**Kick-off: VTOL fixed-wing mapping drone**

Survey crews mapping farmland and quarries need an aircraft that covers ground as a wing does, yet takes off and lands vertically where there is no strip. We plan 400 a year.

**Payload.** It carries our issued camera: 0.6 kg, body 100 x 74 x 43 mm, with a 62 mm lens standing 47 mm below it and looking straight down. Later payloads may weigh 1 kg.

**Flight**
- Take-off mass 7.0 kg with battery and camera.
- Electric, on a 22.2 V supply; the hover draws 1,100 W.
- One hour of mapping at about 20 m/s, plus a minute of hover at each end, landing with a fifth of the charge left.

**Ground and handling**
- It lands on mown grass, stubble or bare soil in dry weather. A normal landing must damage nothing.
- Ready to fly, it stands within a 2.5 m square.
- It travels in a case. No piece may be longer than 1,200 mm or wider than 500 mm.
- One person puts it together and takes it apart in the field without tools, and never has to plug in a wing or tail lead by hand.

**Service.** Motors, speed controllers and servos must be replaceable without cutting foam, glue or cable.

**Maker.** We build light unmanned airframes. Final assembly is by hand at benches, and we have no composite lay-up room, so any laminated section has to be bought as stock.

Please come back with the layout, the load cases, how each family of pieces is made, the order of assembly, and a verdict on every target above. If one is missed, say so and by how much.

# The design

**1. Size the lift for the mass I expect**

The target is 7.0 kg. Adding up pieces and harness gives about 8.4 kg, and 8.8 kg with a 1 kg payload. I size for these, so each of four rotors carries 8.8 x 9.81 / 4 = 21.6 N.

**2. Separate lift from cruise**

Four fixed rotors lift, and one nose propeller pulls.
- Tilting rotors would save a motor, but each needs a bearing and actuator that carry its 21.6 N.
- A tail-sitter would stand 1.2 m tall on stubble, with its whole wing across the wind.

The rotors stand 420 mm each side of the centre, 280 ahead of the leading edge and 460 behind it. Their middle is 90 behind the leading edge; the balance point is estimated at 93. The 420 mm discs clear each other by 320 fore and aft. The front ones pass the nose propeller's disc by about 17. The rear ones overlap the trailing edge by 40, about 20 above the wing.

Hover should take 0.45 N m of each motor's rated 0.5, or 0.47 with 1 kg aboard. The peak is 0.8, so thrust reaches about 0.8 / 0.45 = 1.8 times the weight.

**3. A 2.1 m wing on loose carbon joiners**

The wing has 0.58 m². At 20 m/s and 8.4 kg it needs a lift coefficient of 82 / (245 x 0.58) = 0.58.

The joiners are a 12 x 9 tube in front and a 10 x 6 tube 130 behind it. The worst bending comes when the rear rotor of a side alone gives its full 37 N, 376 behind the front tube. The rear tube then takes 37 x 376 / 130 = 107 N, at 282 mm from its joint to the body. If the wing's shell does not help, a 1 mm wall would see 107 x 282 x 5 / 290 = 520 MPa. Carbon tube bears some 600, which is a factor of 1.15, and aircraft practice asks 1.5. The 2 mm wall sees 107 x 282 x 5 / 427 = 353 MPa, a factor of 1.7. With the front rotor alone, the front tube takes 37 x 494 / 130 = 141 N. A 1 mm wall would see 141 x 282 x 6 / 527 = 453 MPa, which falls short too; the 1.5 mm wall sees 141 x 282 x 6 / 696 = 343 MPa, a factor of 1.75. The thicker walls add 52 g. Both margins have to be tested on the tube that is bought. A gust at 20 m/s can load the wing to its stall, about 2.2 times the weight. The front tube alone then sees 2.2 x 36 x 436 x 6 / 696 = 298 MPa, below either rotor case.

**4. Fold the arms, and keep the tail on the body**

With arms out, a wing is about 800 mm deep over the motor pods. Folded outboard, it is about 450, including the left wing's airspeed probe. A tail carried on the booms would stop the rear arms folding, so the tail sits on the body. Body and tail together are 1,212 long, so the tail comes off at a ring.

The front fold is the harder loaded: 37 N x 0.258 m = 9.5 N m. About the flange's edge, 11 mm from the middle, that pulls 870 N, shared by the pivot and a hook lever. The hook's nose bears 2 mm past its pivot at 14.5 mm reach. That is an 8° cam, which locks itself and takes up wear. The hook's share, 447 N, puts about 155 MPa in its 3.7 x 9.8 neck; 6061-T6 yields at 276.

**5. Land on the belly with the propeller parked**

The propeller axis is 76 above the belly and the blade radius is 203, so an upright blade reaches 127 below it. Legs longer than that would drag in cruise and fill the case.

Instead, the cruise controller reads a shaft encoder and holds the blades level. They clear flat ground within about 21° of level, and I expect 5° of error. At 10 A the motor holds 0.029 x 10 = 0.29 N m. Two pins in the propeller driver keep the taught angle when a propeller is changed.

Five foam ribs carry the landing from the padded belly to a plywood floor.

**6. Foam shells, not solid foam**

The foam moulds at 150 g a litre, so solid wings would be far too heavy. Body walls are 6 mm, hatches 5 and the wing's roof 5. Panels 3.2 thick close the wing's underside after the wiring is in.

**7. Joints that click**

Grooved pins lock wings and tail as these slide home. A sprung slider drops into each groove, and a thumb button frees it. Wings and tail can go 0.5 mm past their place before they butt, so the slider always finds the groove. Blind-mate connectors close in the same stroke. The tailplanes snap in on moulded hooks.

**8. Control surfaces**

At 20 m/s and full travel an aileron needs about 245 x 0.023 x 0.066 x 0.25 = 0.09 N m. Its rod passes 24.6 from the hinge, against a servo arm of 17, so half the servo's stall torque gives 0.25. An elevator needs about 0.03 and gets 0.125.

**9. Power and leads**

A 22 Ah pack holds 488 Wh. All five motors at their peak draw 4 x 30 + 46 = 166 A, under the main connector's 180 A peak. A shorted feed could take the pack's whole 200 A, more than its leads bear, so each motor feed has a fuse where it leaves a board: 40 A for a lift motor's 30, 80 A for a wing's 60, and 60 A for the cruise motor's 46. Full thrust loads them to 46 / 60 = 77% at most. Whether they blow before the pack's own protection cuts everything has to be tested. The servos and the camera have their own regulator and four fused branches, so a stalled servo cannot pull down the autopilot.

Arm leads run through the folds in a braided sleeve, and a shock cord takes up the 22 mm that folding draws out. They end in plugs inside the pods.

**Making**
- *Shells, wings, tail surfaces, hatches:* moulded bead foam, trailing edges no thinner than 3.2. One tailplane and one elevator shape serve both sides.
- *Root plates, ribs, rings, horns, saddles:* injection-moulded PA6-GF30, back walls of about 2 mm, 1° draft.
- *Lock sliders:* moulded acetal.
- *Folds, levers, pods:* milled 6061-T6, anodised. Slots carry the cutter's radius.
- *Propeller driver, spinner, lock pins:* turned.
- *Pod lids, lock covers, firewall, boards:* cut from bought sheet. *Springs, pushrods:* stainless wire.
- *Floor, deck, bulkheads, former:* 3 mm plywood, laser cut, with tee nuts bedded in epoxy where screws go in.
- *Bought:* carbon tube, motors, controllers, servos, propellers, battery, connectors, latches.

**Assembly**
1. Fit the electronics to the deck, and screw the cruise controller into the left shell. Glue floor, bulkheads, deck and former into the right shell, then close it with the left and plug in the controller's feed.
2. Pass the cruise motor on its firewall through the battery bay, and screw it to the former from behind.
3. Build the locks into the root plates. Glue these and the front ring on.
4. Glue spars and boom into each wing. Connect board, servo and sensor, and only then close the underside.
5. Hinge the ailerons. Slide each arm over its leads, fit its pivot and hook, plug in the controller, close the pod and fit the lift propeller.
6. Close the tail shells round the fin and elevator drives; add the ring.
7. Click the modules together. Fit camera, battery and hatches. Screw on the propeller driver, teach the level angle, and fit the nose propeller last.

**Service.** Pod lids, servo covers and the tail's belly cover are screwed. The cruise motor leaves through the battery bay. The cruise controller sits in the left flank, with its heat sink outside. Bonded there, it would have to be cut out; so its two lugs are screwed to plywood cleats inside, its feed has a plug, and it comes away into the empty battery bay. Each tail servo still needs a plug beside it, whose place has to be worked out: the elevator servos fill 29 of the belly opening's 32 mm, and the fin's pocket leaves 2.5 under the rudder's servo.

**Check**

| Target | Verdict |
|---|---|
| 7.0 kg take-off | Missed by 1.4 kg: about 8.4 kg estimated. Lighter foam is the first remedy; how light it may be has to be tried |
| Issued camera | Met in size: its 100 mm body passes a 102 well, lens down. Whether the 52 window clips the picture has to be worked out |
| 1 kg payload | To be tested: 0.47 of 0.5 N m in hover |
| 22.2 V supply | Met: one 22.2 V pack feeds all drives and electronics |
| 1,100 W hover | To be tested. Ideal power at 8.4 kg is 640 W, so the drives must reach 58% overall |
| One hour at 20 m/s | To be tested. After hover and reserve, 354 Wh remain; a glide ratio of 12 and 50% drive efficiency need 275 W |
| 2.5 m square | Met: 2.1 m span, and 1.4 m from the front lift discs to the tail |
| Pieces under 1,200 x 500 | Met: longest is the 1,057 joiner, widest the left wing at about 450, lift propellers turned along the arms |
| No tools, no wing or tail leads to plug | Met: buttons, hooks and blind-mate connectors |
| Landing without damage | To be tested, and it depends on power. The ribs' load has to be worked out from the sink rate. The airspeed probe hangs 72 above the ground and the lift rotors turn at 141, so I must ask you how tall the stubble is |
| Replaceable drives | Missed for the three tail servos, whose leads are soldered to the ring's connector; met for the motors, the aileron servos, the cruise controller, and the lift controllers, which come away with their lids |
| 400 a year | Not shown: mould costs and bench hours are still to be added up |

Weak spots as drawn: with the cruise controller or encoder dead, the nose propeller runs free and may strike the ground. It needs a catch that holds it level without power. There is no wired emergency stop; arming button, radio command and battery plug serve. The radio's stop must also reach all five controllers without the autopilot, so that no hand goes between turning rotors. The circuit for this has to be worked out, so that a fault in it can't stop the rotors in the air.

The model doesn't yet have a lighter foam, the tail servos' plugs, that catch or the radio's own way to the controllers, and all of them must be in before release.

design.py (build123d, millimetres) builds the pieces and their assembly, and ends with product, the parts list, where each made piece names the folder of its shop programs. Its other words: bodies: what moves as one, the first standing still; joins: how the copies of a body hold; joints: a tree, each at 0 in the pose drawn; stops: copies that meet at the end of a range; loops: pins that close a linkage; springs: their two ends; cables: drawn only; order: each copy with the way it comes from, and how far; show: about six seconds of the product at work; yearly: how many are made in a year; spec: the ratings, loads, sizes and flows of such a product; drives: what moves each axis; tools: tool points with their payload; balances: it walks, flies, swims or balances. Part 1 of 5:

FILE: design.py
import math
from bisect import bisect
from functools import cache
from itertools import accumulate

from build123d import *

# x runs along the right wing, y forward from the root's leading edge, z up from the belly pad.

CARBON = 1.55  # grams a cm3
EDGE = 3.2  # thinnest trailing edge that the beads fill
DRAFT = 1  # degrees, on moulded nylon
SKIN, RIM, SEAM = 2, 1.5, 0.2  # back wall and rim of the nylon plates, and the gap between two
PLAY = 0.1  # of glued seats and sliding fits
CUT = Mode.SUBTRACT
SIDES = (1, -1)  # right, left

# Body: y, half width, bottom, top, height of the widest line, fullness above and below it
BODY = [(267, 24, 52, 100, 76, 2, 2), (258, 34, 42, 110, 76, 2.1, 2.1), (240, 45, 34, 119, 76, 2.2, 2.2), (200, 62, 21, 134, 76, 2.4, 2.5), (130, 77, 9, 148, 77, 2.6, 2.9),
        (50, 84, 3, 154, 79, 3, 3.4), (-50, 87, 1, 158, 81, 3.7, 3.8), (-200, 86, 1, 155, 83, 3.3, 3.8), (-300, 77, 7, 152, 85, 3, 3.3),
        (-450, 61, 23, 145, 88, 2.8, 3), (-577, 48, 38, 140, 91, 2.6, 2.8)]
CONE = [(-594, 46, 40, 139, 91, 2.6, 2.8), (-720, 36, 55, 131, 93, 2.5, 2.7), (-810, 28, 69, 121, 93, 2.5, 2.5), (-853, 24, 76, 116, 93, 2.5, 2.4),
        (-885, 17, 81, 106, 93, 2.2, 2.1), (-904, 9, 86, 98, 92, 2, 2)]
# The foam is moulded to 150 grams a litre: body, hatches and wings are thin shells with ribs
BODY_WALL, HATCH_WALL, WING_ROOF, PANEL, LEDGE = 6, 5, 5, 3.2, 5
# The room in the tail, and what stays solid over the body's room to carry the hatches (y, z)
BODY_ROOF = [(250, 102), (-22, 130), (-64, 135), (-420, 117), (-446, 111), (-498, 111), (-528, 126), (-534, 160), (-534, 200), (250, 200)]
CONE_ROOM = [(-590, 40, 46, 110, 88, 3, 2.8), (-720, 30, 61, 109, 91, 3.2, 2.6), (-810, 23, 75, 109, 94, 3.6, 2.5), (-861, 17.5, 84, 108, 96, 4.5, 2.6)]
NOSE_Y, RING_FRONT, RING_REAR = BODY[0][0], BODY[-1][0], CONE[0][0]

# Wing section: place along the chord, height over the flat bottom as a share of the thickness
WING_TOP = [(1, 0), (0.9, 0.2), (0.8, 0.39), (0.7, 0.57), (0.6, 0.73), (0.5, 0.86), (0.4, 0.95), (0.3, 1), (0.2, 0.98), (0.1, 0.83), (0.05, 0.68), (0.02, 0.53), (0.005, 0.41)]
WING_CHIN = [(0, 0.3), (0.005, 0.21), (0.02, 0.13), (0.05, 0.07), (0.1, 0.03), (0.2, 0)]
WING_Z, CHORD, THICK, HALF_SPAN = 108, 290, 37, 1050
PLATE_X, ROOT_X, WING_X, BOOM_X = 119, 138, 144, 420  # root plate, seam in the band, start of the foam, boom
# x, leading edge, trailing edge, bottom, thickness, thickness of the trailing edge
OUTER_WING = [(BOOM_X, 0, -CHORD, WING_Z, THICK, EDGE), (572, -2, -284, WING_Z, 34, EDGE), (760, -5, -274, WING_Z, 31, EDGE), (935, -13, -264, WING_Z, 28, EDGE),
              (970, -18, -260, 109, 26, EDGE), (997, -26, -255, 111, 23, EDGE), (1022, -43, -249, 114, 19, EDGE), (1040, -74, -244, 117, 13, EDGE),
              (1047, -110, -242, 118, 9, EDGE), (HALF_SPAN, -160, -241, 119, 6, EDGE)]
FAIRING = [(PLATE_X, 0, -CHORD, WING_Z, THICK, EDGE), (104, 1, -291, 107, 38, 5), (92, 4, -296, 106, 40, 7), (80, 10, -308, 104, 43, 11), (68, 16, -332, 102, 46, 16), (56, 20, -350, 101, 47, 20)]

# Tail section: place along the chord, share of the half thickness
TAIL_FOIL = [(1, 0), (0.85, 0.31), (0.7, 0.58), (0.5, 0.86), (0.3, 1), (0.2, 0.98), (0.1, 0.85), (0.04, 0.63), (0.01, 0.36)]
TAIL_Z, TAIL_LE, TAIL_TE, TAIL_THICK = 93, -717, -901, 16
SEAT_X, TAIL_ROOT_X, TAILPLANE_X = 44, 53, 63
# station, leading edge, trailing edge, thickness
TAILPLANE = [(TAILPLANE_X, TAIL_LE, TAIL_TE, TAIL_THICK), (180, -734, -900, 14), (280, -749, -899, 12), (302, -756, -898, 11), (314, -767, -898, 9), (320, -785, -897, 6), (322, -812, -897, 4)]
TAIL_STUB = [(SEAT_X, TAIL_LE, TAIL_TE, TAIL_THICK), (32, -713, TAIL_TE, 18), (18, -706, TAIL_TE, 23), (4, -702, TAIL_TE, 24)]
FIN = [(114, -630, -865, 22), (134, -641, -863, 21), (150, -652, -861, 20), (168, -659, -860, 20), (250, -677, -851, 17), (337, -694, -841, 14),
       (366, -701, -838, 12), (381, -714, -837, 10), (388, -742, -836, 7), (391, -785, -836, 4)]
FIN_ROOT = FIN[0][0]

# Spars: carbon joiners in carbon sleeves
FRONT_SPAR, REAR_SPAR = (-84, 130.5), (-214, 118.5)  # y, z
FRONT_D, REAR_D, SLEEVE_WALL = 12, 10, 1
FRONT_END, REAR_END, JOINER_SHORT = 530, 407.5, 1.5  # x at which the joiners' seats end; cut so much shorter, each has 4 of end room
OUTER_SPAR_D, OUTER_SPAR_X, SOCKET_X, WEB_END = 10, (FRONT_END, 810), 610, 930  # it is glued into the front sleeve, with a ferrule, as far as SOCKET_X
ROOT_RIBS = (-36, -108, -175, -245)
TAIL_SPAR_Y, TAIL_SPAR_D, TAIL_SPAR_END, TAIL_SLEEVE = -790, 6, 195, (55, 195.5)
FIN_SPAR_Y, FIN_SPAR_Z, FIN_LEAD_Y = -768, (104, 310), -714
FIN_STRIP = [(9.2, FIN_ROOT), (9, 168), (7.2, FIN_SPAR_Z[1])]  # x, z: outer edge of the strip that closes the spar's channel
# The panels that close the wing's underside, and the ribs over them
INNER_PANEL = [(WING_X, -9), (WING_X, -255), (404, -255), (404, -177), (409.5, -177), (409.5, -103), (404, -103), (404, -9)]
OUTER_PANEL = [(436, -9), (436, -209), (990, -187), (990, -34), (935, -22), (572, -11)]
WING_RIBS, WEB = (235, 535, 616, 743, 870), 4
WIRE_Y, WIRE_Z, LEAD_WAY = -140, 124, 12  # root connector and wire channel; the outer wing's channel passes a servo's plug
WING_BOARD, WING_BOARD_X, WIRE_TOP, BOOM_SLOT = (56, 36), 362, 133, (12, 72)
SWING_ROOM = (402, 76, 131)  # over the boom's slot, where the motor leads swing as the arms fold: inboard end, length, roof
BOARD_COVER, BOARD_TAPE, GROMMET = (72, 52), 1.5, (0.8, 1.5)  # grommet: wall, lip
PITOT_AT, PITOT_CASE, PITOT_DROP = (636, -114), (18, 26, 12), 32  # under the left wing, outside the rotors' wash and below the folded arm
PITOT_STEM, PITOT_LONG, STATIC_BACK = 160, 214, 24  # the static holes stand 0.28 chord ahead of the leading edge, where lift changes the reading by under 3%
PCB = 1.6

# Booms and arms
TUBE, TUBE_WALL, BOOM_Z = 20, 1, 110
BOOM_TOP = BOOM_Z + TUBE / 2
FOLD_Y = {1: 22, -1: -308}  # butting faces: front, rear
ROTOR_Y = {1: 280, -1: -460}
ARMS = [(1, 1), (1, -1), (-1, 1), (-1, -1)]  # side, end
ROTOR_ANGLE = [63, 120, 116, 93]
NOTCH_Y = -237  # the boom comes out of the wing's top
SADDLE_WALL, SADDLE_HALF, SADDLE_DROP, CRADLE_REACH = 1.8, 16, 9, 28
SADDLE_RIVETS = [(x, y) for x in (-6, 6) for y in (-11.5, 11.5)]
SADDLE_HOLE, DIMPLE_D = 2.5, 5.4

# Fold: y along the arm from the butting face, x outboard
FLANGE, FLANGE_LONG, PLUG_LONG, WIRE_BORE, MOUTH = 22, 9, 20, 14, 0.5
LINER_HIGH, LINER_WALL, POD_BUSH = 8.4, 0.5, (8.95, 7, 10, 14)  # sleeves that keep the wires off the metal
# An arm's leads slide in a braided sleeve. Folding draws 22 of them out of the boom, and a shock cord between the front and the rear arm's leads draws that back:
# 95 long between its ties when slack, it is stretched by 37% with both arms out and by 83% with both folded
BRAID_D, CORD_D, CORD_FITTED, CORD_Z = 7, 2.5, 130, 103.75
TIE_WIDE, TIE_THICK, TIE_HEAD, BARE_LEADS, BUSH_END = 2.5, 1, (4.5, 3.5), (6.6, 5), (8.6, 7)
PLUG = TUBE - 2 * TUBE_WALL - 0.1
PIVOT_X, LUG_R, LUG_HALF, SLOT_X = 15.3, 4, 4.9, 9
SHOULDER_GAP, SHOULDER_REACH = 0.15, 6
CATCH_X, COLLAR_D, COLLAR_END = -16.5, 21.6, 19
LEVER_PIVOT, LEVER_PIN, LEVER_SPRING_Y, LEVER_TAIL, LEVER_BOSS = (CATCH_X, 5.5), 2.5, 14.5, 19.5, 3
LEVER_BACK, LEVER_THROAT, LEVER_FACE = -23.5, -19.8, -14.5
# The hook is a cam. Its round nose bears on the flange's back 2 past the pivot, and so rises at 8 degrees: it locks itself, and its spring draws the butting faces tight.
# Only the flange stops it; the 6 degrees that are left to the heel take up 0.3 of play and wear
NOSE_PAST, NOSE_R, NOSE_RELIEF = 2, 1.2, 6  # relief: degrees by which the hook falls away behind its nose
HEEL_X, HEEL_Y, HEEL_HALF = -SLOT_X - 0.3, (2, 3.3), 2.7  # the heel stops the lever on the fork's floor while the arm is folded
PIN_PRESS = 0.02  # in reamed holes, with retaining compound
LEAD_IN, SLOT_R, PIVOT_D, PIVOT_LONG, PIVOT_THREAD = 1.5, 2.1, 4, 16, 5.5
RIVET_HOLE, RIVET_STEPS = 3.1, (5.5, 14.5)
RIVET_3, RIVET_2_4 = (3, 6.3, 0.45, 1.3, 4.3, 2, 5.7), (2.4, 5, 0.35, 1, 3.5, 1.55, 5.2)  # body, head, rim, crown, bulb, mandrel, length as set
LEVER_SPRING = dict(wire=0.6, outer=5, active_coils=5, free_length=10.5, fitted_length=8.1)
SPRING_SEAT_D, SPRING_SEAT_DEEP, LEVER_SEAT_DEEP = 5.2, 1.4, 3

# Motor pod: origin on the rotor's axis, level with the arm's, which comes from -y
POD_D, POD_BOTTOM, POD_DECK, POD_ROOM, DECK_THICK = 58, -15, 3, 54, 3
WEB_Y, WEB_R, NECK_D, NECK_END, SOCKET_END = (-36, -30.5), 4.2, 23.6, -58, -37
POD_RIVET_Y, WAY_D, WAY_Z, SHAFT_HOLE, PHASE_HOLE = -48, 9, -5, 11, (9, 18.5, 45)  # hole: diameter, radius, angle
LID_THICK, LID_CIRCLE, LID_SCREWS, LID_THREAD, LID_BOSS = 1.5, 53, (90, 210, 330), 6, 6
MOTOR_D, MOTOR_H, MOTOR_SHAFT, MOTOR_FOOT, BEARING = 57, 25, 4, 4, (12, 4)
MOTOR_PCD = 25
PROP_R, PROP_HUB, PROP_SCREWS, PROP_PLATE, LIFT_ESC = 210, 6, 12, 2, (26, 38, 8)
# The leads plug into a block on the controller; the plugs pass the fold and the pod's way one by one, so that an arm slides off its leads
TERMINALS, TERMINAL_X = (-12.5, 5.5, 2, 12, 5), (-9.5, -3.5, 2.2)  # block: x from and to, y from and to, height; places: plus, minus, signal
BULLET_D, BULLET_IN, BULLET_SLEEVE, SIGNAL_PLUG = 3.5, 7, (4.8, 10), (4, 2.6, 7)
# radius, leading edge, trailing edge, thickness, blade angle
LIFT_BLADE = [(7, 7, -7, 5, 0), (18, 8, -8, 4.5, 6), (30, 13, -15, 4, 9), (42, 16, -36, 3.8, 16), (70, 15, -30, 3.4, 16), (120, 11, -19, 2.6, 11), (170, 7, -10, 1.8, 8), (200, 4, -5, 1.3, 7), (PROP_R, 2, -2, 1, 6)]

# Cruise drive
THRUST_Z, CRUISE_D, CRUISE_LONG, CRUISE_SHAFT = 76, 50, 52, 6
# The motor stands bell forward on a firewall, which is screwed to the back of a former
FIREWALL_Y, FIREWALL, FIREWALL_THICK, FIREWALL_HOLES, AIR_HOLE = 205, (72, 50), 3, (60, 36), (12, 20)  # air hole: diameter, radius
FORMER, FORMER_RIB = [(26, 29), (44, 40), (55, 62), (55, 90), (48, 106)], [(24, 34), (40, 44), (50, 63), (50, 89), (42, 103), (42, 150)]  # x, z
# Cooling air comes in round the driver, passes the bell, the former and the battery, and leaves through the belly
NOSE_MOUTH, MOTOR_BAY, OUTLET = 40, [(30, 208), (30, 250), (27, 259)], (24, 56, -470)  # bay: radius, y; outlet: wide, long, y
DRIVER_HUB, DRIVER_LONG, DRIVER_D, STUD_D, STUD_LONG = (26, 14), 20, 32, 8, 19
DRIVER_PCD, DRIVER_SCREWS, DRIVER_SEAT, COUNTERBORE, DRIVER_PILOT = 17, (45, 135, 225, 315), 15, 6, 4  # four M3 into the bell
NOSE_HUB, NOSE_ANGLE, SPINNER_D, SPINNER_LONG = 11, 11, 20, 20
DRIVER_BORE, SPINNER_SKIRT, SPINNER_TIP, SPINNER_R, SPINNER_THREAD = 5, 3, 1.5, 22, 9
NOSE_BLADE = [(8, 5, -5, 7, 55), (22, 7, -7, 6, 50), (50, 12, -13, 5, 42), (85, 15, -17, 4, 30), (125, 13, -15, 3, 22), (165, 9, -10, 2, 17), (193, 4, -6, 1.3, 14), (203, 1, -3, 1, 13)]
CRUISE_ESC = (-85, -69, 0, 70, 56, 88)  # its heat sink looks out of the left flank
# Two lugs are screwed to cleats inside the flank: thickness, width, screw and end from the middle. The feed's plug goes in from behind
ESC_LUG, FEED_PLUG, FEED_PLUG_IN, FEED_X = (3, 16, 23.5, 29), (16, 8, 18), 8, -74
# The blades reach below the belly, so the controller parks them level and holds them there whenever its throttle is shut.
# It reads their angle from an absolute encoder behind the firewall, whose magnet sits on the shaft's tail
SHAFT_TAIL, MAGNET_HUB, HUB_BORE_DEEP, ENCODER_GAP = 4, (8, 6.5), 3.5, 1  # hub: diameter, length
ENCODER_SIDE, ENCODER_THICK, ENCODER_SPIGOT, ENCODER_PLUG, ENCODER_PLUG_IN = 25, 7.5, (SHAFT_HOLE - 0.3, 2), (9, 4, 7), 4  # spigot: diameter, length
DRIVE_PIN, DRIVE_PIN_PITCH, DRIVE_PIN_DEEP, PROP_PIN_HOLE = (2.5, 10), 16, 6, (2.8, 5)  # two pins clock the propeller to the shaft; pin and hole: diameter, length

# Control surfaces
GAP, BEVEL = 1.6, 13  # at the hinge line
AILERON_X, AILERON_Y, AILERON_Z, AILERON_HINGES, AILERON_HORN = (572, 919), (-217, -203), 122, (616, 743, 870), 698
AILERON_SWEEP = math.degrees(math.atan2(AILERON_Y[1] - AILERON_Y[0], AILERON_X[1] - AILERON_X[0]))
AILERON_SLOPE = 10  # of the wing's top at the hinge
ELEVATOR_Y, ELEVATOR_END, ELEVATOR_HINGES, CUFF_PEGS = -853, 261, (131, 219), (-862, -871)
CUFF_R, PEG_LONG = 5.4, 8
SEAT_STEP, DOG_THICK, DOG_Y, DOG_D, DOG_LONG = 4.5, 4.2, ELEVATOR_Y - 15, 3, 4.5  # the dog on the shaft drives the cuff by a tapered peg
HINGE_FRONT = ELEVATOR_Y + CUFF_R + 0.8  # what is fixed ends here
RUDDER_Y, RUDDER_Z, RUDDER_HINGES, RUDDER_HORN = -810, (124, 347), (165, 240, 315), 205
RUDDER_STRIP = (-826.5, 218, 310)  # y, from, to
HINGE_D, HINGE_LONG, KNUCKLE_D, KNUCKLE_WIDE = 3, 14, 4.6, 5
HORN_BASE, HORN_HOLE, HORN_BLADE, HORN_SCREW_X, BACKING = 18, (4.5, 13), 3, 6, (35, 22)  # hole: ahead of the base's middle, over its back
COVER, COVER_WIDE, COVER_THICK, COVER_SLOT = (-15, 37), 50, 1.5, (3.2, 38)
FRAME_RIM, FRAME_BOSS, COVER_SCREW_IN = 4, 5.5, 3.7  # the frames that the covers screw to
AILERON_CORE, RUDDER_CORE = 10.3, 6.8  # between horn and backing plate
# length, width, output from the middle, case under and over the ears, arm's underside, arm's radius, pitch of the ear holes
SERVO_17, SERVO_12 = (28.5, 13.4, 7.5, 18, 7, 11.5, 17, 34.5), (23, 12, 5.5, 16, 5, 9.5, 10, 28)
ARM_THICK, BALL_WIDE, LINK_LONG, ROD_IN, ROD_THREAD, ROD_D, WING_ROD = 2, 5, 17, 7, 10, 2, 83  # WING_ROD: ball to ball
TAIL_SERVO_Y = {1: -700, -1: -742}
KEEL_THICK, SHAFT_D, SHAFT_FLAT, SHAFT_X, CRANK_HUB = 3, 5, 1.7, (0.3, 60.8), 6
CRANK_R, SHAFT_BUSH, TAIL_PEG = 4.5, (8, 5.05, 16), (-738, 4)  # bush: outside, bore, length; peg: y, diameter
SNAP_Y, SNAP_WIDE, SNAP_THICK, SNAP_BARB, SNAP_TAB = -755, 6, 1.5, 0.85, 7.5
FINGER_ROOM, SEAT_HOLE = (16, 17), (3, -779, 49)  # room: inboard of the seat, ahead of the hook; hole: diameter, y, x

# Locks: z along the pin from the slider's back, y toward the button
LOCK_AT, RING_LOCK_X, RING_Z = (-64, 129), 29.5, 91
BLADE, BLADE_WIDE, PAD, PAD_TOP, PAD_THICK, LOCK_TRAVEL = 3.5, 12, (26, 13), 18, 2.5, 1.8
PIN_D, GROOVE_D, PIN_SEAT, PIN_LONG, PIN_THREAD = 6, 3.2, 9, 17, 8
# A wing or the tail goes OVERTRAVEL past its place before it butts. The groove's far shoulder has two steps, and so has the slider, which drops behind both when home;
# up to CATCH_STEP short of home, twice as far as the pads can push the tail, it still drops behind the outer one
OVERTRAVEL, CATCH_D, CATCH_STEP = 0.5, 4.6, 0.8
PIN_COLLAR, PIN_TIP, PIN_TOMMY, BUTTON_STOP = (9, 1.5), 2.5, (2, 4.5), PAD_TOP - PAD_THICK - LOCK_TRAVEL
LOCK_SCREWS, LOCK_BOSS, LOCK_PLAY, LOCK_COVER = (8.7, -14.8), 4.6, 0.2, 2
LOCK_SPRING = dict(wire=0.4, outer=3.4, active_coils=6, free_length=10, fitted_length=8)
LOCK_SPRING_Y = -12
PILOT = 1.8  # for 2.2 tapping screws
GROOVE = (PIN_SEAT - OVERTRAVEL - 0.4, PIN_SEAT + BLADE - LOCK_PLAY + PLAY)  # its far shoulder holds the slider against the cover
GROOVE_RAMP = 2.4
RING_PLATE, RING_PLUG_Z = 2.5, 66
RING_PADS, RING_PAD, PAD_SQUEEZE, SPIGOT = (50, 129), (8, 3), 0.4, 2.8  # rubber pads keep the locks under load
RING_HIGH = RING_FRONT - RING_REAR - RING_PLATE - OVERTRAVEL
# window in the wall, height of the socket, room between the walls, power contacts, signal contacts
ROOT_PLUG, RING_PLUG = ((30, 11), 13, WING_X - PLATE_X - 2 * SKIN, 2, 7), ((20, 7), 8, RING_FRONT - RING_REAR - RING_PLATE - SKIN, 0, 7)

# Hatches: the y, z and half width of the ledge at its near and far end
BRIDGE_Y, BRIDGE_HALF, BRIDGE_Z, BRIDGE_EDGE, BRIDGE_TOP = (-64, -22), 64, 146, 5.5, 13.5
BRIDGE_SCREWS, BRIDGE_SEAT = (112, 26), 3
BATTERY_LEDGE, PAYLOAD_LEDGE, GNSS_LEDGE = ((-22, 136, 58), (212, 112, 53)), ((-64, 142, 57), (-410, 124, 53)), ((-438, 131, 30), (-508, 129, 26))  # the large ones uncover battery, camera and avionics
FLARE, HATCH_PLAY, MAGNET, MAGNET_Y = 30, 0.5, (8, 3), {1: 204, -1: -312}  # no magnet lies within 150 of the compass
HATCH_LEDGE = {1: BATTERY_LEDGE, -1: PAYLOAD_LEDGE}
LID_SKIRT, LID_GRIP, NAIL_NOTCH = (46, 58, 120), 0.6, (16, 20, -515, 136)  # the small lid is a push fit on the receiver. Skirt: wide, long, floor; notch: wide, long, y, floor
LATCH, LATCH_Z, BOLT_D, BOLT_THROW = (24, 28, 9), 148.5, 3, 5
SWITCH_AT, SWITCH_D = (-68, -363, 103), 7
BAND_X, BAND_HOLES = 131.5, ((5, -193, 124), (3, -238, 116))  # diameter, y, z of the end

# Inside the body
PLY, FLOOR_Z, DECK_Z = 3, 26, 44
# Tee nuts take the screws in plywood: thread, flange, sheet, barrel, hole. Prongs would split so thin a sheet: the ribbed barrel is pressed in, and the flange bedded in epoxy.
# An M3 then holds 1.4 N m against turning; tightened to 0.4 N m, its flange bears with 7 MPa
TEE_3, TEE_2, TEE_LONG = (3, 12, 0.8, 4.15, 4.1), (2, 8, 0.6, 2.85, 2.8), 2.8
BELLY_RIBS, BELLY_RIB = (-37, -76, -112, -186, -219), 8  # they carry a landing from the pad to the floor: under the battery's stop, the bulkheads, and each side of the lens
BULKHEAD_Y = (-77, -224)  # their backs
BULKHEAD = [(72, FLOOR_Z + PLY), (79, 56), (79, 108)]
FLOOR = [(72, BULKHEAD_Y[1]), (72, 20), (59, 118), (46, 158), (36, 178)]
FLOOR_WINDOWS = ((110, 22, -60), (70, 36, -8), (84, 62, 55), (56, 24, 135))  # wide, long, y
DECK = [(51, -415), (76, BULKHEAD_Y[1])]
KEEL = [(-820, 112), (-860, 111), (-860, 81), (-820, 73)]  # y, z
# The tail's belly cover carries both elevator servos: half width and y from its front edge
TRAY = Pos(0, -660, 49) * Rot(X=-8)
TRAY_COVER, TRAY_OPENING, TRAY_SCREWS = [(20, 0), (19, -97), (15, -150)], [(16, -14), (16, -97), (12, -136)], (-7, -143)
WASHER = (7, 3.2, 0.5)
CLEAT, CLEAT_IN, TRAY_PLATE, TRAY_TOP, TRAY_TABS = (32, 19), 7, (-16, -97), 102, ((-24, -40), (-73, -89))
BATTERY, BATTERY_Y, STRAP_Y, STRAP = (92, 205, 65), 63, (5, 105), (20, 1.2)  # the battery's place sets the balance point between the rotors
BUCKLE, BUCKLE_X, STRAP_TAIL = (8, 26, 3.6), -40, 40  # a strap doubles back through its buckle, across the pack and so far down its side: a lap of 125
BATTERY_WELL, PAYLOAD_WELL, AVIONICS_WELL = (100, 214, 90, 54), (102, 234, -187, 100), (88, 82, -361, 100)  # wide, long, y, floor
HANDLE, BATTERY_STOP, STOP_TABS = (14, 60, 20), (64, 20), (40, 12)  # tabs: pitch, width
STOP_Y = (BATTERY_Y - BATTERY[1] / 2 - 0.5, BATTERY_Y + BATTERY[1] / 2 + 1.5 + PLY)  # front faces of the stops behind and ahead of the pack
BATTERY_PLUG, BATTERY_PLUG_AT, PLUG_PAD = (14, 30), (25, 46), (28, 22, 3)
POLE_PITCH = 15
WAY, WAY_AT = (11, 22), (63, 82)  # for the cables through the bulkheads
CAMERA, CAMERA_Y, CAMERA_Z, LENS_D, LENS_END = (100, 74, 43), -149, 62, 62, 15
CRADLE, CRADLE_GRIP, LENS_ROOM, LENS_WINDOW = (116, 90, 55), 1.5, (84, 64), 52
BELLY_PAD, PAD_SHEET = (66, 200, -110), 3  # wide, long, y
POWER_BOARD, POWER_BOARD_Y, POWER_HOLES, SPACER = (84, 64), -270, (74, 54), 5
# Solder holes on the boards: plus, minus
BATTERY_PADS, CRUISE_PADS, REGULATOR_PADS, SENSE_SOCKET = ((36, 12), (36, -2)), ((-20, 12), (-20, 0)), ((-34, 8.4), (-34, 3.6)), (-12, -25)
BATTERY_HOLE = 5  # for 8 AWG
WING_PADS, FEED_PADS = {1: ((8, 12), (8, 0)), -1: ((-6, 12), (-6, 0))}, ((-22, -6), (-22, 6))
LIFT_PADS, SIGNAL_SOCKETS = {s: ((23, s * 13.2), (23, s * 6)) for s in SIDES}, ((-10, 0), (4, 0), (14.5, 0), (14.5, -11))  # sockets: body, aileron, two controllers
BUS_SOCKETS = ((-9, -11), (0.375, -11))  # body, airspeed sensor
# Fuses of the motor feeds: size, and places on their board
LIFT_FUSE, LIFT_FUSES = (11, 4, 4), ((-9, 13), (4, 13))
FEED_FUSE, WING_FUSES, CRUISE_FUSE = (8, 11, 7), ((2, -18), (15, -18)), (-25, -18)
AUTOPILOT, AUTOPILOT_Y, GNSS_Y, GNSS_Z, GNSS = (44, 84, 14), -354, -472, 117, (36, 11)
GEL, RADIO, RADIO_AT, RECEIVER, RECEIVER_AT, REGULATOR, REGULATOR_AT = 3, (22, 48, 10), (37, -336), (14, 26, 8), (33, -385), (22, 44, 12), (-37, -334)
SERVO_BOARD, SERVO_BOARD_AT, SERVO_PADS = (22, 44), (-35, -383), ((-6, 18.5), (-1.2, 18.5))
SERVO_OUTLETS = {"right wing": (1, 9.2), "left wing": (1, 0.4), "camera": (1, -8.4), "tail": (3, -17.2)}
DIPOLE, DIPOLE_AT, WHIP, WHIP_AT = (10, 78, 1), (17, 89), (5, 58), (33, -407)  # both aerials stand upright inside the foam


def block(x0, x1, y0, y1, z0, z1):
    return Solid.make_box(abs(x1 - x0), abs(y1 - y0), abs(z1 - z0), Plane((min(x0, x1), min(y0, y1), min(z0, z1))))


def rod(d, start, end):
    way = Vector(end) - Vector(start)
    return Solid.make_cylinder(d / 2, way.length, Plane(start, z_dir=way))


def drilled(d, start, end):
    """A blind hole, with the drill's point beyond its end."""
    return rod(d, start, end).fuse(Solid.make_cone(d / 2, 0, 0.3 * d, Plane(end, z_dir=Vector(end) - Vector(start))))


def lean(height):
    return abs(height) * math.tan(math.radians(DRAFT))


def boss(d, x, y, z0, z1):
    """A round boss or core pin that is d across at z1, and thicker at its root."""
    return Solid.make_cone(d / 2 + lean(z1 - z0), d / 2, abs(z1 - z0), Plane((x, y, z0), z_dir=(0, 0, z1 - z0)))


def rib(x0, x1, y0, y1, z0, z1):
    """A rib that has these sizes at z1, and is thicker at its root."""
    ends = [Wire.make_rect(abs(x1 - x0) + 2 * more, abs(y1 - y0) + 2 * more, Plane(((x0 + x1) / 2, (y0 + y1) / 2, z))) for z, more in ((z0, 0.7 * lean(z1 - z0)), (z1, 0))]
    return Solid.make_loft(ends, ruled=True)


def prism(points, way):
    return Solid.extrude(Face(Wire.make_polygon(points)), way)


def both_sides(half):
    return [*half, *((-x, y) for x, y in reversed(half))]


def even(rows, count):
    """Rows at even steps, on curves through the given ones that never overshoot them."""
    steps = [math.hypot(b[0] - a[0], max(abs(v - u) for u, v in zip(a[1:4], b[1:4]))) for a, b in zip(rows, rows[1:])]
    rates = [[(v - u) / h for u, v in zip(a, b)] for a, b, h in zip(rows, rows[1:], steps)]
    slopes = [rates[0], *([2 * p * q / (p + q) if p * q > 0 else 0 for p, q in zip(a, b)] for a, b in zip(rates, rates[1:])), rates[-1]]
    out = []
    for i in range(count):
        s, k = i * sum(steps) / (count - 1), 0
        while k < len(steps) - 1 and s > steps[k]:
            s, k = s - steps[k], k + 1
        t, h = s / steps[k], steps[k]
        out.append([round((1 + 2 * t) * (1 - t) ** 2 * a + t * (1 - t) ** 2 * h * p + t * t * (3 - 2 * t) * b + t * t * (t - 1) * h * q, 6)
                    for a, b, p, q in zip(rows[k], rows[k + 1], slopes[k], slopes[k + 1])])
    return out


def oval(row, inset=0):
    """A section of the body on Plane.XY, its seam on the left."""
    _, half, z0, z1, mid, above, below = row
    fine = []
    for k in range(801):
        c, s = -math.cos(k * math.pi / 400), math.sin(k * math.pi / 400) * (k % 400 > 0)
        high, power = (z1 - mid - inset, above) if s > 0 else (z0 - mid + inset, below)
        fine.append(Vector((half - inset) * math.copysign(abs(c) ** (2 / power), c), mid + high * abs(s) ** (2 / power)))
    points = []
    for arc in (fine[:401], fine[400:]):
        run = [0, *accumulate((b - a).length for a, b in zip(arc, arc[1:]))]
        for k in range(12):
            i = bisect(run, s := run[-1] * k / 12) - 1
            points.append(arc[i] + (arc[i + 1] - arc[i]) * ((s - run[i]) / (run[i + 1] - run[i])))
    up = Vector(0, (points[1] - points[-1]).length / 2)
    return Wire([Edge.make_spline([*points, points[0]], [up, up], parameters=list(range(25)), scale=False)])


def hull(rows, count, inset=0):
    return Solid.make_loft([Plane.XZ.offset(-row[0]) * oval(row, inset) for row in even(rows, count)])


def foil_curve(points, table):
    """A spline through a section's points; sections of one table share their parameters."""
    return Edge.make_spline(points, parameters=[0, *accumulate(math.hypot(b[0] - a[0], 0.15 * (b[1] - a[1])) for a, b in zip(table, table[1:]))])


def inward(points, inset):
    """An anticlockwise outline's points, moved in."""
    out = []
    for k, p in enumerate(points):
        way = ((p - points[max(k - 1, 0)]).normalized() if k else Vector()) + ((points[k + 1] - p).normalized() if k + 1 < len(points) else Vector())
        out.append(p + Vector(-way.Y, way.X).normalized() * inset)
    return out


def wing_foil(le=0, te=-CHORD, z=WING_Z, thick=THICK, edge=EDGE, inset=0, short=0):
    """A wing section on Plane.XY, its nose toward +x; short takes so much off the trailing edge."""
    top = [Vector(le + (te - le) * s, z + thick * h + edge * s) for s, h in WING_TOP]
    top[0] += (top[1] - top[0]) * (short / (top[1].X - top[0].X))
    chin = [Vector(le + (te - le) * s, z + thick * h) for s, h in WING_CHIN]
    *points, corner = inward([Vector(te + short, z), *chin[::-1], *top[::-1]], inset)[::-1]
    points[0], points[-1] = Vector(corner.X, points[0].Y), Vector(points[-1].X, corner.Y)
    return Wire([foil_curve(points, WING_TOP + WING_CHIN), Edge.make_line(points[-1], corner), Edge.make_line(corner, points[0])])


def tail_foil(le=TAIL_LE, te=TAIL_TE, thick=TAIL_THICK, inset=0, short=0):
    """A symmetric section on Plane.XY, about y = 0, its nose toward +x."""
    top = [Vector(le + (te - le) * s, (thick * h + EDGE * s) / 2) for s, h in TAIL_FOIL]
    top[0] += (top[1] - top[0]) * (short / (top[1].X - top[0].X))
    points = inward([*(Vector(p.X, -p.Y) for p in top), Vector(le, 0), *top[::-1]], inset)
    table = [*((s, -h / 2) for s, h in TAIL_FOIL), (0, 0), *((s, h / 2) for s, h in TAIL_FOIL[::-1])]
    return Wire([foil_curve(points, table), Edge.make_line(points[-1], points[0])])


def drafted(outline, z0, z1, inset0, inset1, short=0):
    """A wall's face from z0 to z1, between two insets of one aerofoil."""
    return Solid.make_loft([Pos(Z=z) * outline(inset=i, short=short + i) for z, i in ((z0, inset0), (z1, inset1))], ruled=True)


@cache
def body_skin():
    return hull(BODY, 26)


@cache
def cone_skin():
    return hull(CONE, 14)


def fairing_skin():
    return Solid.make_loft([Plane.YZ.offset(x) * wing_foil(*row) for x, *row in even(FAIRING, 8)])


def stub_skin():
    return Solid.make_loft([Pos(Z=TAIL_Z) * (Plane.YZ.offset(x) * tail_foil(*row)) for x, *row in even(TAIL_STUB, 5)])


@cache
def wing_skin():
    """The right wing: one section out to the boom, tapering from there."""
    outer = Solid.make_loft([Plane.YZ.offset(x) * wing_foil(*row) for x, *row in even(OUTER_WING, 36)])
    root = outer.faces().sort_by(Axis.X)[0]
    return outer.fuse(Solid.extrude(root, (WING_X - BOOM_X, 0, 0)))


@cache
def tailplane_skin():
    return Solid.make_loft([Plane.YZ.offset(x) * tail_foil(*row) for x, *row in even(TAILPLANE, 22)])


@cache
def fin_skin(more=0):
    return Solid.make_loft([Plane((0, 0, z), (0, 1, 0), (0, 0, 1)) * tail_foil(le + more, te, thick + 2 * more) for z, le, te, thick in even(FIN, 24)])


def blade(rows):
    """A propeller blade along +x that lifts toward +z as it turns anticlockwise."""
    sections = []
    for r, lead, trail, thick, angle in even(rows, 22):
        outline = [(trail + (lead - trail) * s, thick * h) for s, h in ((0, 0.1), (0.35, 0.4), (0.7, 0.55), (0.94, 0.32), (1, 0), (0.94, -0.27), (0.7, -0.4), (0.35, -0.25), (0, -0.1))]
        wire = Wire([Edge.make_spline([Vector(p) for p in outline], parameters=[0, 3, 6, 8.5, 9.5, 10.5, 13, 16, 19]), Edge.make_line(outline[-1], outline[0])])
        sections.append(Plane.YZ.offset(r) * (Rot(Z=angle) * wire))
    return Solid.make_loft(sections)


# Places that several pieces share

def frame(origin, x, z):
    return Location(Plane(origin, x, z))


def toward(origin, z):
    return Location(Plane(origin, z_dir=z))


def spot(place, x=0, y=0, z=0):
    return tuple(round(v, 3) for v in (place * Pos(x, y, z)).position)


def way(place, x=0, y=0, z=0):
    return tuple(round(v, 5) for v in (place * Pos(x, y, z)).position - place.position)


def fold_place(side, end):
    return frame((side * BOOM_X, FOLD_Y[end], BOOM_Z), (side, 0, 0), (0, 0, side * end))


def pod_place(side, end):
    return Pos(side * BOOM_X, ROTOR_Y[end], BOOM_Z) * Rot(Z=90 - 90 * end)


def aileron_place(side, x):
    """On the hinge line: x along it, y forward, z up."""
    return Pos(side * x, AILERON_Y[0] + (x - AILERON_X[0]) * math.tan(math.radians(AILERON_SWEEP)), AILERON_Z) * Rot(Z=side * AILERON_SWEEP)


def rudder_place(z):
    return frame((0, RUDDER_Y, z), (0, 0, 1), (-1, 0, 0))


def ledge_place(ledge):
    """On a hatch's ledge, with y from its near end to its far one, and its length."""
    near, far = (Vector(0, y, z) for y, z, _ in ledge)
    across = Vector(math.copysign(1, far.Y - near.Y), 0, 0)
    return frame(near, across, across.cross(far - near)), (far - near).length


def magnet_place(end):
    (near, *_), (far, *_) = HATCH_LEDGE[end]
    place, length = ledge_place(HATCH_LEDGE[end])
    return place * Pos(Y=length * (MAGNET_Y[end] - near) / (far - near))


def corners_of(wide, long):
    return [Pos(x * wide / 2, y * long / 2) for x in SIDES for y in SIDES]


def cleat_places():
    """On the belly cover's screws, y away from the opening."""
    return [TRAY * Pos(0, y, PLY) * Rot(Z=90 - 90 * end) for y, end in zip(TRAY_SCREWS, SIDES)]


def controller_cleats():
    """Under the cruise controller's lugs, y away from its middle and z outboard."""
    _, x1, y0, y1, z0, z1 = CRUISE_ESC
    return [frame((x1 - ESC_LUG[0], (y0 + y1) / 2, (z0 + z1) / 2 + s * ESC_LUG[2]), (0, -s, 0), (-1, 0, 0)) for s in SIDES]


def latch_place(end):
    return Pos(0, BRIDGE_Y[end > 0] + end * HATCH_PLAY, LATCH_Z) * Rot(Z=90 - 90 * end)


class Linkage:
    """A servo, pushrod and horn. hinge: x along the hinge line, y forward, z away from the linkage; the servo lies toward hand * x.
    face: z of the cover's outside; middle: the surface's middle plane at the horn; core: the foam between horn and backing plate."""

    def __init__(self, hinge, hand, face, middle, core):
        _, wide, offset, _, _, arm_z, arm, _ = SERVO_17
        self.hinge, self.hand, self.core = hinge, hand, core
        middle = Pos(X=hand * (BALL_WIDE + HORN_BLADE) / 2) * middle
        _, horn_y, horn_z = spot(middle * Pos(Z=-core / 2) * Rot(Y=180), 0, *HORN_HOLE)
        axis_z = face + COVER_THICK + wide / 2
        axis_y = horn_y + math.sqrt(WING_ROD ** 2 - (axis_z - arm - horn_z) ** 2)
        self.horn, self.backing = hinge * middle * Pos(Z=-core / 2) * Rot(Y=180), hinge * middle * Pos(Z=core / 2)
        self.cover = hinge * Pos(hand * (BALL_WIDE + ARM_THICK) / 2, axis_y + offset, face) * Rot(Z=90 - 90 * hand)
        self.servo = hinge * frame((hand * (BALL_WIDE / 2 + ARM_THICK + arm_z), axis_y, axis_z), (0, -1, 0), (-hand, 0, 0))
        self.output = self.servo * Rot(Z=90 + 90 * hand)
        self.balls = [Vector(spot(hinge, 0, axis_y, axis_z - arm)), Vector(spot(hinge, 0, horn_y, horn_z))]
        self.screw_way = Vector(way(hinge, -hand))


class TailLinkage:
    """An elevator's servo on the belly cover's plate, and the pushrod to its crank."""

    def __init__(self, side):
        arm_z, arm = SERVO_12[5:7]
        self.hinge = Pos(0, ELEVATOR_Y, TAIL_Z)
        self.servo = frame((side * KEEL_THICK / 2, TAIL_SERVO_Y[side], TAIL_Z), (0, -1, 0), (side, 0, 0))
        self.output = self.servo * Rot(Z=90 + 90 * side)
        self.balls = [Vector(side * (KEEL_THICK / 2 + arm_z - BALL_WIDE / 2), y, TAIL_Z + arm) for y in (TAIL_SERVO_Y[side], ELEVATOR_Y)]
        self.screw_way = Vector(-side, 0, 0)


AILERON_LINKS = {side: Linkage(aileron_place(side, AILERON_HORN), -side, WING_Z - AILERON_Z, Pos(0, -18, -7.3) * Rot(X=5.5), AILERON_CORE) for side in SIDES}
RUDDER_LINK = Linkage(rudder_place(RUDDER_HORN), -1, -9.8, Pos(Y=-14), RUDDER_CORE)
TAIL_LINKS = {side: TailLinkage(side) for side in SIDES}
BOARD_PLACE = Pos(WING_BOARD_X, WIRE_Y, WING_Z)
SERVO_COVER = (COVER[1] - COVER[0], COVER_WIDE)
CRANK_X = KEEL_THICK / 2 + SERVO_12[5] + HORN_BLADE / 2
SLIDER_X = WING_X - SKIN - PIN_SEAT - BLADE  # back of the wing lock's slider
DRIVE_PINS = [Pos(X=side * DRIVE_PIN_PITCH / 2) for side in SIDES]  # in line with the nose propeller's blades
ENCODER_SOCKET = frame((0, ENCODER_SIDE / 2, ENCODER_THICK / 2), (1, 0, 0), (0, 1, 0))  # on the encoder's side; z points to the lead
FEED_SOCKET = frame((FEED_X, CRUISE_ESC[2], sum(CRUISE_ESC[4:]) / 2), (0, 0, 1), (0, -1, 0))  # on the cruise controller's rear end; z points to the leads


# The foam body

def hatch_seat(ledge, play=0, high=45):
    """The flared seat of a hatch; the large ones end square at the bridge."""
    (near_y, _, near), (far_y, _, far) = ledge
    place, length = ledge_place(ledge)
    corner, start = 6, 0 if ledge is GNSS_LEDGE else -20
    core = Wire.make_polygon(both_sides([(near - corner, start + corner), (far - corner, length - corner)]))
    seat = place * Solid.make_loft([Pos(Z=z) * core.offset_2d(corner - play + z * math.tan(math.radians(FLARE))) for z in (0, high)], ruled=True)
    end = math.copysign(1, far_y - near_y)
    return seat if ledge is GNSS_LEDGE else seat.cut(block(-150, 150, near_y + end * play, near_y - end * 80, 0, 250))


def well(wide, long, y, z0, z1=180, corner=8):
    outline = Face(Wire.make_rect(wide, long, Plane((0, y, z0))))
    return Solid.extrude(outline.fillet_2d(corner, outline.vertices()), (0, 0, z1 - z0))


def body_hollows():
    """What is moulded into both shells from the centre plane, beside the room."""
    bay = Pos(Z=THRUST_Z) * Rot(X=-90) * turned([(0, MOTOR_BAY[0][1]), *MOTOR_BAY, (NOSE_MOUTH / 2, MOTOR_BAY[-1][1]), (NOSE_MOUTH / 2, NOSE_Y + 5), (0, NOSE_Y + 5)]).solid()
    nut = TEE_2[1] / 2 + 0.3
    return [*map(hatch_seat, (BATTERY_LEDGE, PAYLOAD_LEDGE, GNSS_LEDGE)), well(*BATTERY_WELL), well(BATTERY[0] + 4, BATTERY[1] + 4, BATTERY_Y, FLOOR_Z + PLY - 0.5, DECK_Z),
            well(*PAYLOAD_WELL), well(*AVIONICS_WELL), well(GNSS[0] + 2, GNSS[0] + 2, GNSS_Y, GNSS_Z, corner=3), well(*LID_SKIRT[:2], GNSS_Y, LID_SKIRT[2], corner=5), well(*NAIL_NOTCH, corner=6),
            block(-4, 4, GNSS_Y + GNSS[0] / 2 - 6, GNSS_Y + GNSS[0] / 2 + 3, 100, GNSS_Z + 8),  # way for the receiver's lead
            block(-BRIDGE_HALF - 0.3, BRIDGE_HALF + 0.3, *BRIDGE_Y, BRIDGE_Z - PLY, 180), rod(8, (0, sum(BRIDGE_Y) / 2, 120), (0, sum(BRIDGE_Y) / 2, 150)),
            *(Pos(Y=(sum(BRIDGE_Y) + end * BRIDGE_SCREWS[1]) / 2) * block(2 - BRIDGE_HALF, BRIDGE_HALF - 2, -nut, nut, BRIDGE_Z - PLY - 2.5, BRIDGE_Z) for end in SIDES),  # for the nuts under the bridge
            *(magnet_place(end) * rod(MAGNET[0] + PLAY, (0, 0, -MAGNET[1]), (0, 0, 2)) for end in SIDES),
            bay, prism([(x, FIREWALL_Y, z) for x, z in both_sides(FORMER)], (0, PLY, 0)), well(*OUTLET, 0, DECK_Z),
            rod(LENS_WINDOW, (0, CAMERA_Y, -5), (0, CAMERA_Y, FLOOR_Z)),
            prism([(x, y, FLOOR_Z) for x, y in both_sides(FLOOR)], (0, 0, PLY)), prism([(x, y, DECK_Z) for x, y in both_sides(DECK)], (0, 0, PLY)),
            *(prism([(x, y, z) for x, z in both_sides(BULKHEAD)], (0, PLY, 0)) for y in BULKHEAD_Y),
            well(BELLY_PAD[0] + 0.4, BELLY_PAD[1] + 0.4, BELLY_PAD[2], -5, PAD_SHEET)]


def body_room():
    """The right half's room, less the roof, the ledges that take floor and deck, the ribs that take former and bulkheads, and those under the floor."""
    room = hull([*BODY[2:-1], (RING_FRONT - 3, *BODY[-1][1:])], 22, BODY_WALL)
    ledges = []
    for edge, z in ((FLOOR, FLOOR_Z), (DECK, DECK_Z)):
        (first_x, first_y), *_, (_, last_y) = edge
        outline = [(100, first_y - LEDGE), (first_x - LEDGE, first_y - LEDGE), *((x - LEDGE, y) for x, y in edge[1:]), (100, last_y)]
        ledges.append(prism([(x, y, z - LEDGE) for x, y in outline], (0, 0, PLY + 2 * LEDGE)))
    ribs = [block(BULKHEAD[-1][0] - LEDGE, 100, y - WEB, y + PLY + WEB, 0, 140) for y in BULKHEAD_Y]
    ribs += [block(-100, 100, y - BELLY_RIB / 2, y + BELLY_RIB / 2, -5, FLOOR_Z + 1) for y in BELLY_RIBS]
    nose_rib = block(-100, 100, FIREWALL_Y - WEB, FIREWALL_Y + PLY + WEB, 0, 140).cut(prism([(x, FIREWALL_Y - 10, z) for x, z in both_sides(FORMER_RIB)], (0, 30, 0)))
    beam = block(-100, 100, MAGNET_Y[-1] - MAGNET[0] + 0.5, MAGNET_Y[-1] + MAGNET[0] - 0.5, 108, 140)  # between two wells; it carries the hatch's magnet
    return room.cut(prism([(-100, y, z) for y, z in BODY_ROOF], (200, 0, 0)), *ledges, *ribs, nose_rib, beam)

def fairing_pockets():
    """Behind the root plate, between the sleeves."""
    pocket = Solid.extrude(Face(Plane.YZ.offset(PLATE_X + 1) * wing_foil(inset=LEDGE, short=60)), (BODY[6][1] - PLATE_X, 0, 0))
    return pocket.cut(*(block(0, WING_X, y - d / 2 - LEDGE, y + d / 2 + LEDGE, 0, 200) for (y, _), d in ((FRONT_SPAR, FRONT_D), (REAR_SPAR, REAR_D))))


@cache
def make_right_shell():
    with BuildPart() as shell:
        add(body_skin())
        split(bisect_by=Plane.YZ)
        add(fairing_skin())
        add(body_room(), mode=CUT)
        add(fairing_pockets(), mode=CUT)
        add(body_hollows(), mode=CUT)
        for (y, z), d in ((FRONT_SPAR, FRONT_D), (REAR_SPAR, REAR_D)):
            add(rod(d + 2 * SLEEVE_WALL + PLAY, (30, y, z), (WING_X, y, z)), mode=CUT)
        add(block(45, WING_X, WIRE_Y - 16, WIRE_Y + 16, WIRE_Z - 7, WIRE_Z + 7), mode=CUT)  # tunnel to the root socket
    return shell.part


def make_left_shell():
    with BuildPart() as shell:
        add(mirror_of(make_right_shell(), Plane.YZ))
        half, nut, (y0, y1, z0, z1) = CLEAT[0] / 2, TEE_3[1] / 2 + 0.3, CRUISE_ESC[2:]
        add([place * block(-half, half, -CLEAT_IN, 8, PLY, 8.5) for place in controller_cleats()])  # pads that carry the controller's cleats
        add([place * tool for place in controller_cleats() for tool in (block(-half, half, -CLEAT_IN, CLEAT[1] - CLEAT_IN, 0, PLY), block(-nut, nut, -nut, nut, 1, 5.5))], mode=CUT)
        add(block(-100, -55, y0 - PLAY, y1 + PLAY, z0 - PLAY, z1 + PLAY), mode=CUT)
        add(rod(SWITCH_D + PLAY, (-100, *SWITCH_AT[1:]), (-40, *SWITCH_AT[1:])), mode=CUT)
    return shell.part


def mirror_of(piece, plane):
    return piece.solid().mirror(plane)


def latch_pocket(end):
    return latch_place(end) * block(-LATCH[0] / 2, LATCH[0] / 2, -5, LATCH[1], 0, 30)


def hatch_pockets(end):
    """Under a large hatch, beyond its latch."""
    wide, long, y, _ = BATTERY_WELL if end > 0 else PAYLOAD_WELL
    plans = [(wide - 4, long - LATCH[1], y + end * LATCH[1] / 2), *([AVIONICS_WELL[:3]] if end < 0 else [])]
    return [hull(BODY, 26, HATCH_WALL) & well(*plan, 90) for plan in plans]


def hatch(end):
    with BuildPart() as lid:
        add(body_skin())
        add(hatch_seat(HATCH_LEDGE[end], HATCH_PLAY), mode=Mode.INTERSECT)
        with Locations(magnet_place(end)):
            Cylinder((MAGNET[0] + PLAY) / 2, 2 * MAGNET[1], mode=CUT)
        add([latch_pocket(end), *hatch_pockets(end)], mode=CUT)
    return lid.part


def make_battery_hatch():
    return hatch(1)


def make_payload_hatch():
    return hatch(-1)


def lid_seat(high=45):
    """The small lid's underside: the socket in its skirt is smaller than the receiver, and grips it."""
    wide, long, floor = LID_SKIRT
    top, socket = GNSS_LEDGE[0][1] + 1, GNSS[0] - LID_GRIP
    skirt = well(wide - 2 * HATCH_PLAY, long - 2 * HATCH_PLAY, GNSS_Y, floor + HATCH_PLAY, top + 1, 5 - HATCH_PLAY)
    seat = hatch_seat(GNSS_LEDGE, HATCH_PLAY, high).fuse(skirt).cut(well(socket, socket, GNSS_Y, GNSS_Z, top, 3))
    return seat.chamfer(0.8, None, seat.faces().sort_by(Axis.Z)[0].edges())


def make_gnss_lid():
    with BuildPart() as lid:
        add(body_skin())
        add(lid_seat(), mode=Mode.INTERSECT)
    return lid.part


def make_camera_cradle():
    """Of soft EVA: its seat is smaller than the camera, and grips it."""
    seat = CAMERA_Z - FLOOR_Z - PLY
    with BuildPart() as cradle:
        with BuildSketch():
            RectangleRounded(*CRADLE[:2], 12)
            RectangleRounded(*LENS_ROOM, 12, mode=CUT)
        extrude(amount=CRADLE[2])
        with BuildSketch(Plane.XY.offset(seat)):
            RectangleRounded(CAMERA[0] - CRADLE_GRIP, CAMERA[1] - CRADLE_GRIP, 8)
        extrude(amount=CRADLE[2], mode=CUT)
        chamfer(cradle.faces().sort_by(Axis.Z)[-1].inner_wires().edges(), 2)
    return cradle.part


# The foam wing

def hinge_gap(toward_y, land, reach=120):
    """All that lies behind one lip of a hinge's gap, along x: toward_y 1 is the fixed surface's lip, -1 the moving one's. land: z from which to which the lip is square."""
    lip, slant = toward_y * GAP / 2, toward_y * 20 * math.tan(math.radians(BEVEL))
    section = [(lip + slant, land[0] - 20), (lip, land[0]), (lip, land[1]), (lip + slant, land[1] + 20), (-reach, land[1] + 20), (-reach, land[0] - 20)]
    return prism([(-500, y, z) for y, z in section], (1000, 0, 0))


def aileron_zone(lip):
    more = 0 if lip > 0 else 1
    zone = aileron_place(1, AILERON_HORN) * hinge_gap(lip, (-3, 10))
    return zone.cut(block(0, AILERON_X[0] + more, 0, -400, 0, 200), block(AILERON_X[1] - more, 1400, 0, -400, 0, 200))


def knuckle_notch():
    return block(-KNUCKLE_WIDE / 2 - 0.2, KNUCKLE_WIDE / 2 + 0.2, -KNUCKLE_D + 0.3, KNUCKLE_D - 0.3, -20, 20)


def aileron_hinge_slots():
    half, reach = (HINGE_D + PLAY) / 2, HINGE_LONG + 0.3
    slot = Rot(X=AILERON_SLOPE) * rod(2 * half, (0, -reach, 0), (0, reach, 0)).fuse(block(-half, half, -reach, reach, 0, 12))
    return [aileron_place(1, x) * tool for x in AILERON_HINGES for tool in (slot, knuckle_notch())]


def hinge_hole(place, toward_y):
    return place * drilled(HINGE_D + PLAY, (0, 0, 0), (0, toward_y * (HINGE_LONG + 0.5), 0))


def channel(d, x0, x1, y, z):
    """A round-bottomed channel along x, open to the wing's underside."""
    return rod(d, (x0, y, z), (x1, y, z)).fuse(block(x0, x1, y - d / 2, y + d / 2, WING_Z - 10, z))


def cover_screws(long, wide):
    return [Pos(x * (long / 2 - COVER_SCREW_IN), y * (wide / 2 - COVER_SCREW_IN)) for x in SIDES for y in SIDES]


def cover_middle(link):
    return link.cover * Pos(X=sum(COVER) / 2)


def cover_seat(place, long, wide):
    """For a cover and its frame, and for the frame's bosses."""
    return [place * block(-long / 2 - 0.2, long / 2 + 0.2, -wide / 2 - 0.2, wide / 2 + 0.2, -8, PANEL),
            *(place * at * rod(LOCK_BOSS + 0.6, (0, 0, 0), (0, 0, COVER_THICK + FRAME_BOSS + 0.5)) for at in cover_screws(long, wide))]


def servo_pocket(link):
    half = COVER_WIDE / 2 - FRAME_RIM
    return [*cover_seat(cover_middle(link), *SERVO_COVER), link.cover * block(-4, COVER[1] - FRAME_RIM, -half, half, 0, COVER_THICK + SERVO_17[1] + 0.3)]


def horn_seats(link, ahead=0):
    half, wide, long = (size / 2 + 0.2 for size in (HORN_BASE, *BACKING))
    return [link.horn * block(-half, half, -half, half, 0, 10), link.backing * block(-wide, wide, -long, long + ahead, 0, 10),
            *(link.backing * rod(LOCK_BOSS + 0.6, (x, 0, 1), (x, 0, -link.core - 1)) for x in (-HORN_SCREW_X, HORN_SCREW_X))]


def panel_plan(outline, inset=0):
    corners = Wire.make_polygon(outline)
    return Face(corners.offset_2d(-inset, Kind.INTERSECTION) if inset else corners)


def panel_seat(outline, inset=0):
    """All that lies under a panel's inner face."""
    return Solid.extrude(Pos(Z=WING_Z - 10) * panel_plan(outline, inset), (0, 0, 22)).cut(Pos(Z=PANEL) * wing_skin())


def wing_cells():
    """The rooms between the spars' webs, the ribs and the covers' seats."""
    with BuildSketch() as plan:
        add([panel_plan(outline, LEDGE) for outline in (INNER_PANEL, OUTER_PANEL)])
        for y, d, end in ((FRONT_SPAR[0], FRONT_D + 2 * SLEEVE_WALL, SOCKET_X + LEDGE), (REAR_SPAR[0], REAR_D + 2 * SLEEVE_WALL, BOOM_X), (FRONT_SPAR[0], OUTER_SPAR_D, WEB_END)):
            with Locations((end / 2, y)):
                Rectangle(end, d + 2 * WEB, mode=CUT)
        with Locations(*((x, 0) for x in WING_RIBS)):
            Rectangle(WEB, 2 * CHORD, mode=CUT)
        with Locations((BOOM_X, WIRE_Y)):
            Rectangle(2 * (BOOM_X - SWING_ROOM[0] + WEB), SWING_ROOM[1] + 2 * WEB, mode=CUT)
        for place, size in ((BOARD_PLACE, BOARD_COVER), (cover_middle(AILERON_LINKS[1]), SERVO_COVER)):
            with Locations(Pos(Z=-WING_Z) * place):
                Rectangle(size[0] + 2 * WEB, size[1] + 2 * WEB, mode=CUT)
    roof = Pos(Z=-WING_ROOF) * wing_skin()
    return [Solid.extrude(Pos(Z=WING_Z - 2) * cell, (0, 0, 2 * THICK)) & roof for cell in plan.faces()]


def wing_pockets():
    """Channels and pockets in the right wing's underside."""
    under, root, half, saddle = WING_Z - 10, WING_X - 5, TUBE / 2 + PLAY, TUBE / 2 + SADDLE_WALL + 0.4
    front_d, rear_d = (d + 2 * SLEEVE_WALL + PLAY for d in (FRONT_D, REAR_D))
    return [*cover_seat(BOARD_PLACE, *BOARD_COVER),
            channel(front_d, root, SOCKET_X + 0.5, *FRONT_SPAR), channel(rear_d, root, BOOM_X, *REAR_SPAR),
            channel(OUTER_SPAR_D + PLAY, SOCKET_X, OUTER_SPAR_X[1] + 0.5, *FRONT_SPAR),
            block(BOOM_X - half, BOOM_X + half, 10, -CHORD - 10, under, BOOM_TOP), block(BOOM_X - half, BOOM_X + half, 10, -4, under, BOOM_TOP + 1.6),
            block(BOOM_X - half, BOOM_X + half, NOTCH_Y, -CHORD - 10, under, 170),
            *(block(BOOM_X - saddle, BOOM_X + saddle, y - SADDLE_HALF - 0.3, y + SADDLE_HALF + 0.3, under, BOOM_TOP + SADDLE_WALL) for y, _ in (FRONT_SPAR, REAR_SPAR)),
            block(BOOM_X - saddle, BOOM_X + saddle, FRONT_SPAR[0] - 9.2, FRONT_SPAR[0] + 9.2, under, FRONT_SPAR[1]),
            block(BOOM_X - CRADLE_REACH - 0.3, BOOM_X, REAR_SPAR[0] - 7.8, REAR_SPAR[0] + 7.8, under, REAR_SPAR[1]),
            block(root, BOOM_X, WIRE_Y - 9, WIRE_Y + 9, under, WIRE_TOP), block(root, WING_X + 20, WIRE_Y - 16, WIRE_Y + 16, under, WIRE_TOP),
            block(WING_BOARD_X - WING_BOARD[0] / 2 - 2, BOOM_X + half, WIRE_Y - BOARD_COVER[1] / 2 + 2, WIRE_Y + BOARD_COVER[1] / 2 - 2, under, WIRE_TOP),
            block(SWING_ROOM[0], BOOM_X + half, WIRE_Y - SWING_ROOM[1] / 2, WIRE_Y + SWING_ROOM[1] / 2, under, SWING_ROOM[2]),
            block(root, WING_X + 8, FRONT_SPAR[0], LOCK_AT[0] + 6, under, LOCK_AT[1] + 5),  # for the lock pin's nut
            block(BOOM_X, AILERON_HORN - 20, WIRE_Y - LEAD_WAY / 2, WIRE_Y + LEAD_WAY / 2, under, WIRE_Z + 3),  # for the leads of servo and airspeed sensor
            *servo_pocket(AILERON_LINKS[1])]


@cache
def wing_blank():
    """The right wing before it is cored out."""
    with BuildPart() as wing:
        add(wing_skin())
        add(aileron_zone(1), mode=CUT)
        add(wing_pockets(), mode=CUT)
        add(aileron_hinge_slots(), mode=CUT)
        with Locations(*((BOOM_X + x, spar + y, BOOM_TOP) for spar, _ in (FRONT_SPAR, REAR_SPAR) for x, y in SADDLE_RIVETS)):
            Cylinder(DIMPLE_D / 2, 80, mode=CUT)
    return wing.part


@cache
def make_right_wing():
    with BuildPart() as wing:
        add(wing_blank())
        add([panel_seat(outline, -SEAM) for outline in (INNER_PANEL, OUTER_PANEL)], mode=CUT)
        add(wing_cells(), mode=CUT)
    return wing.part


def make_left_wing():
    with BuildPart() as wing:
        add(mirror_of(make_right_wing(), Plane.YZ))
    return wing.part


@cache
def make_right_aileron():
    with BuildPart() as aileron:
        add(wing_skin())
        add(aileron_zone(-1), mode=Mode.INTERSECT)
        add(aileron_hinge_slots() + horn_seats(AILERON_LINKS[1]), mode=CUT)
    return aileron.part
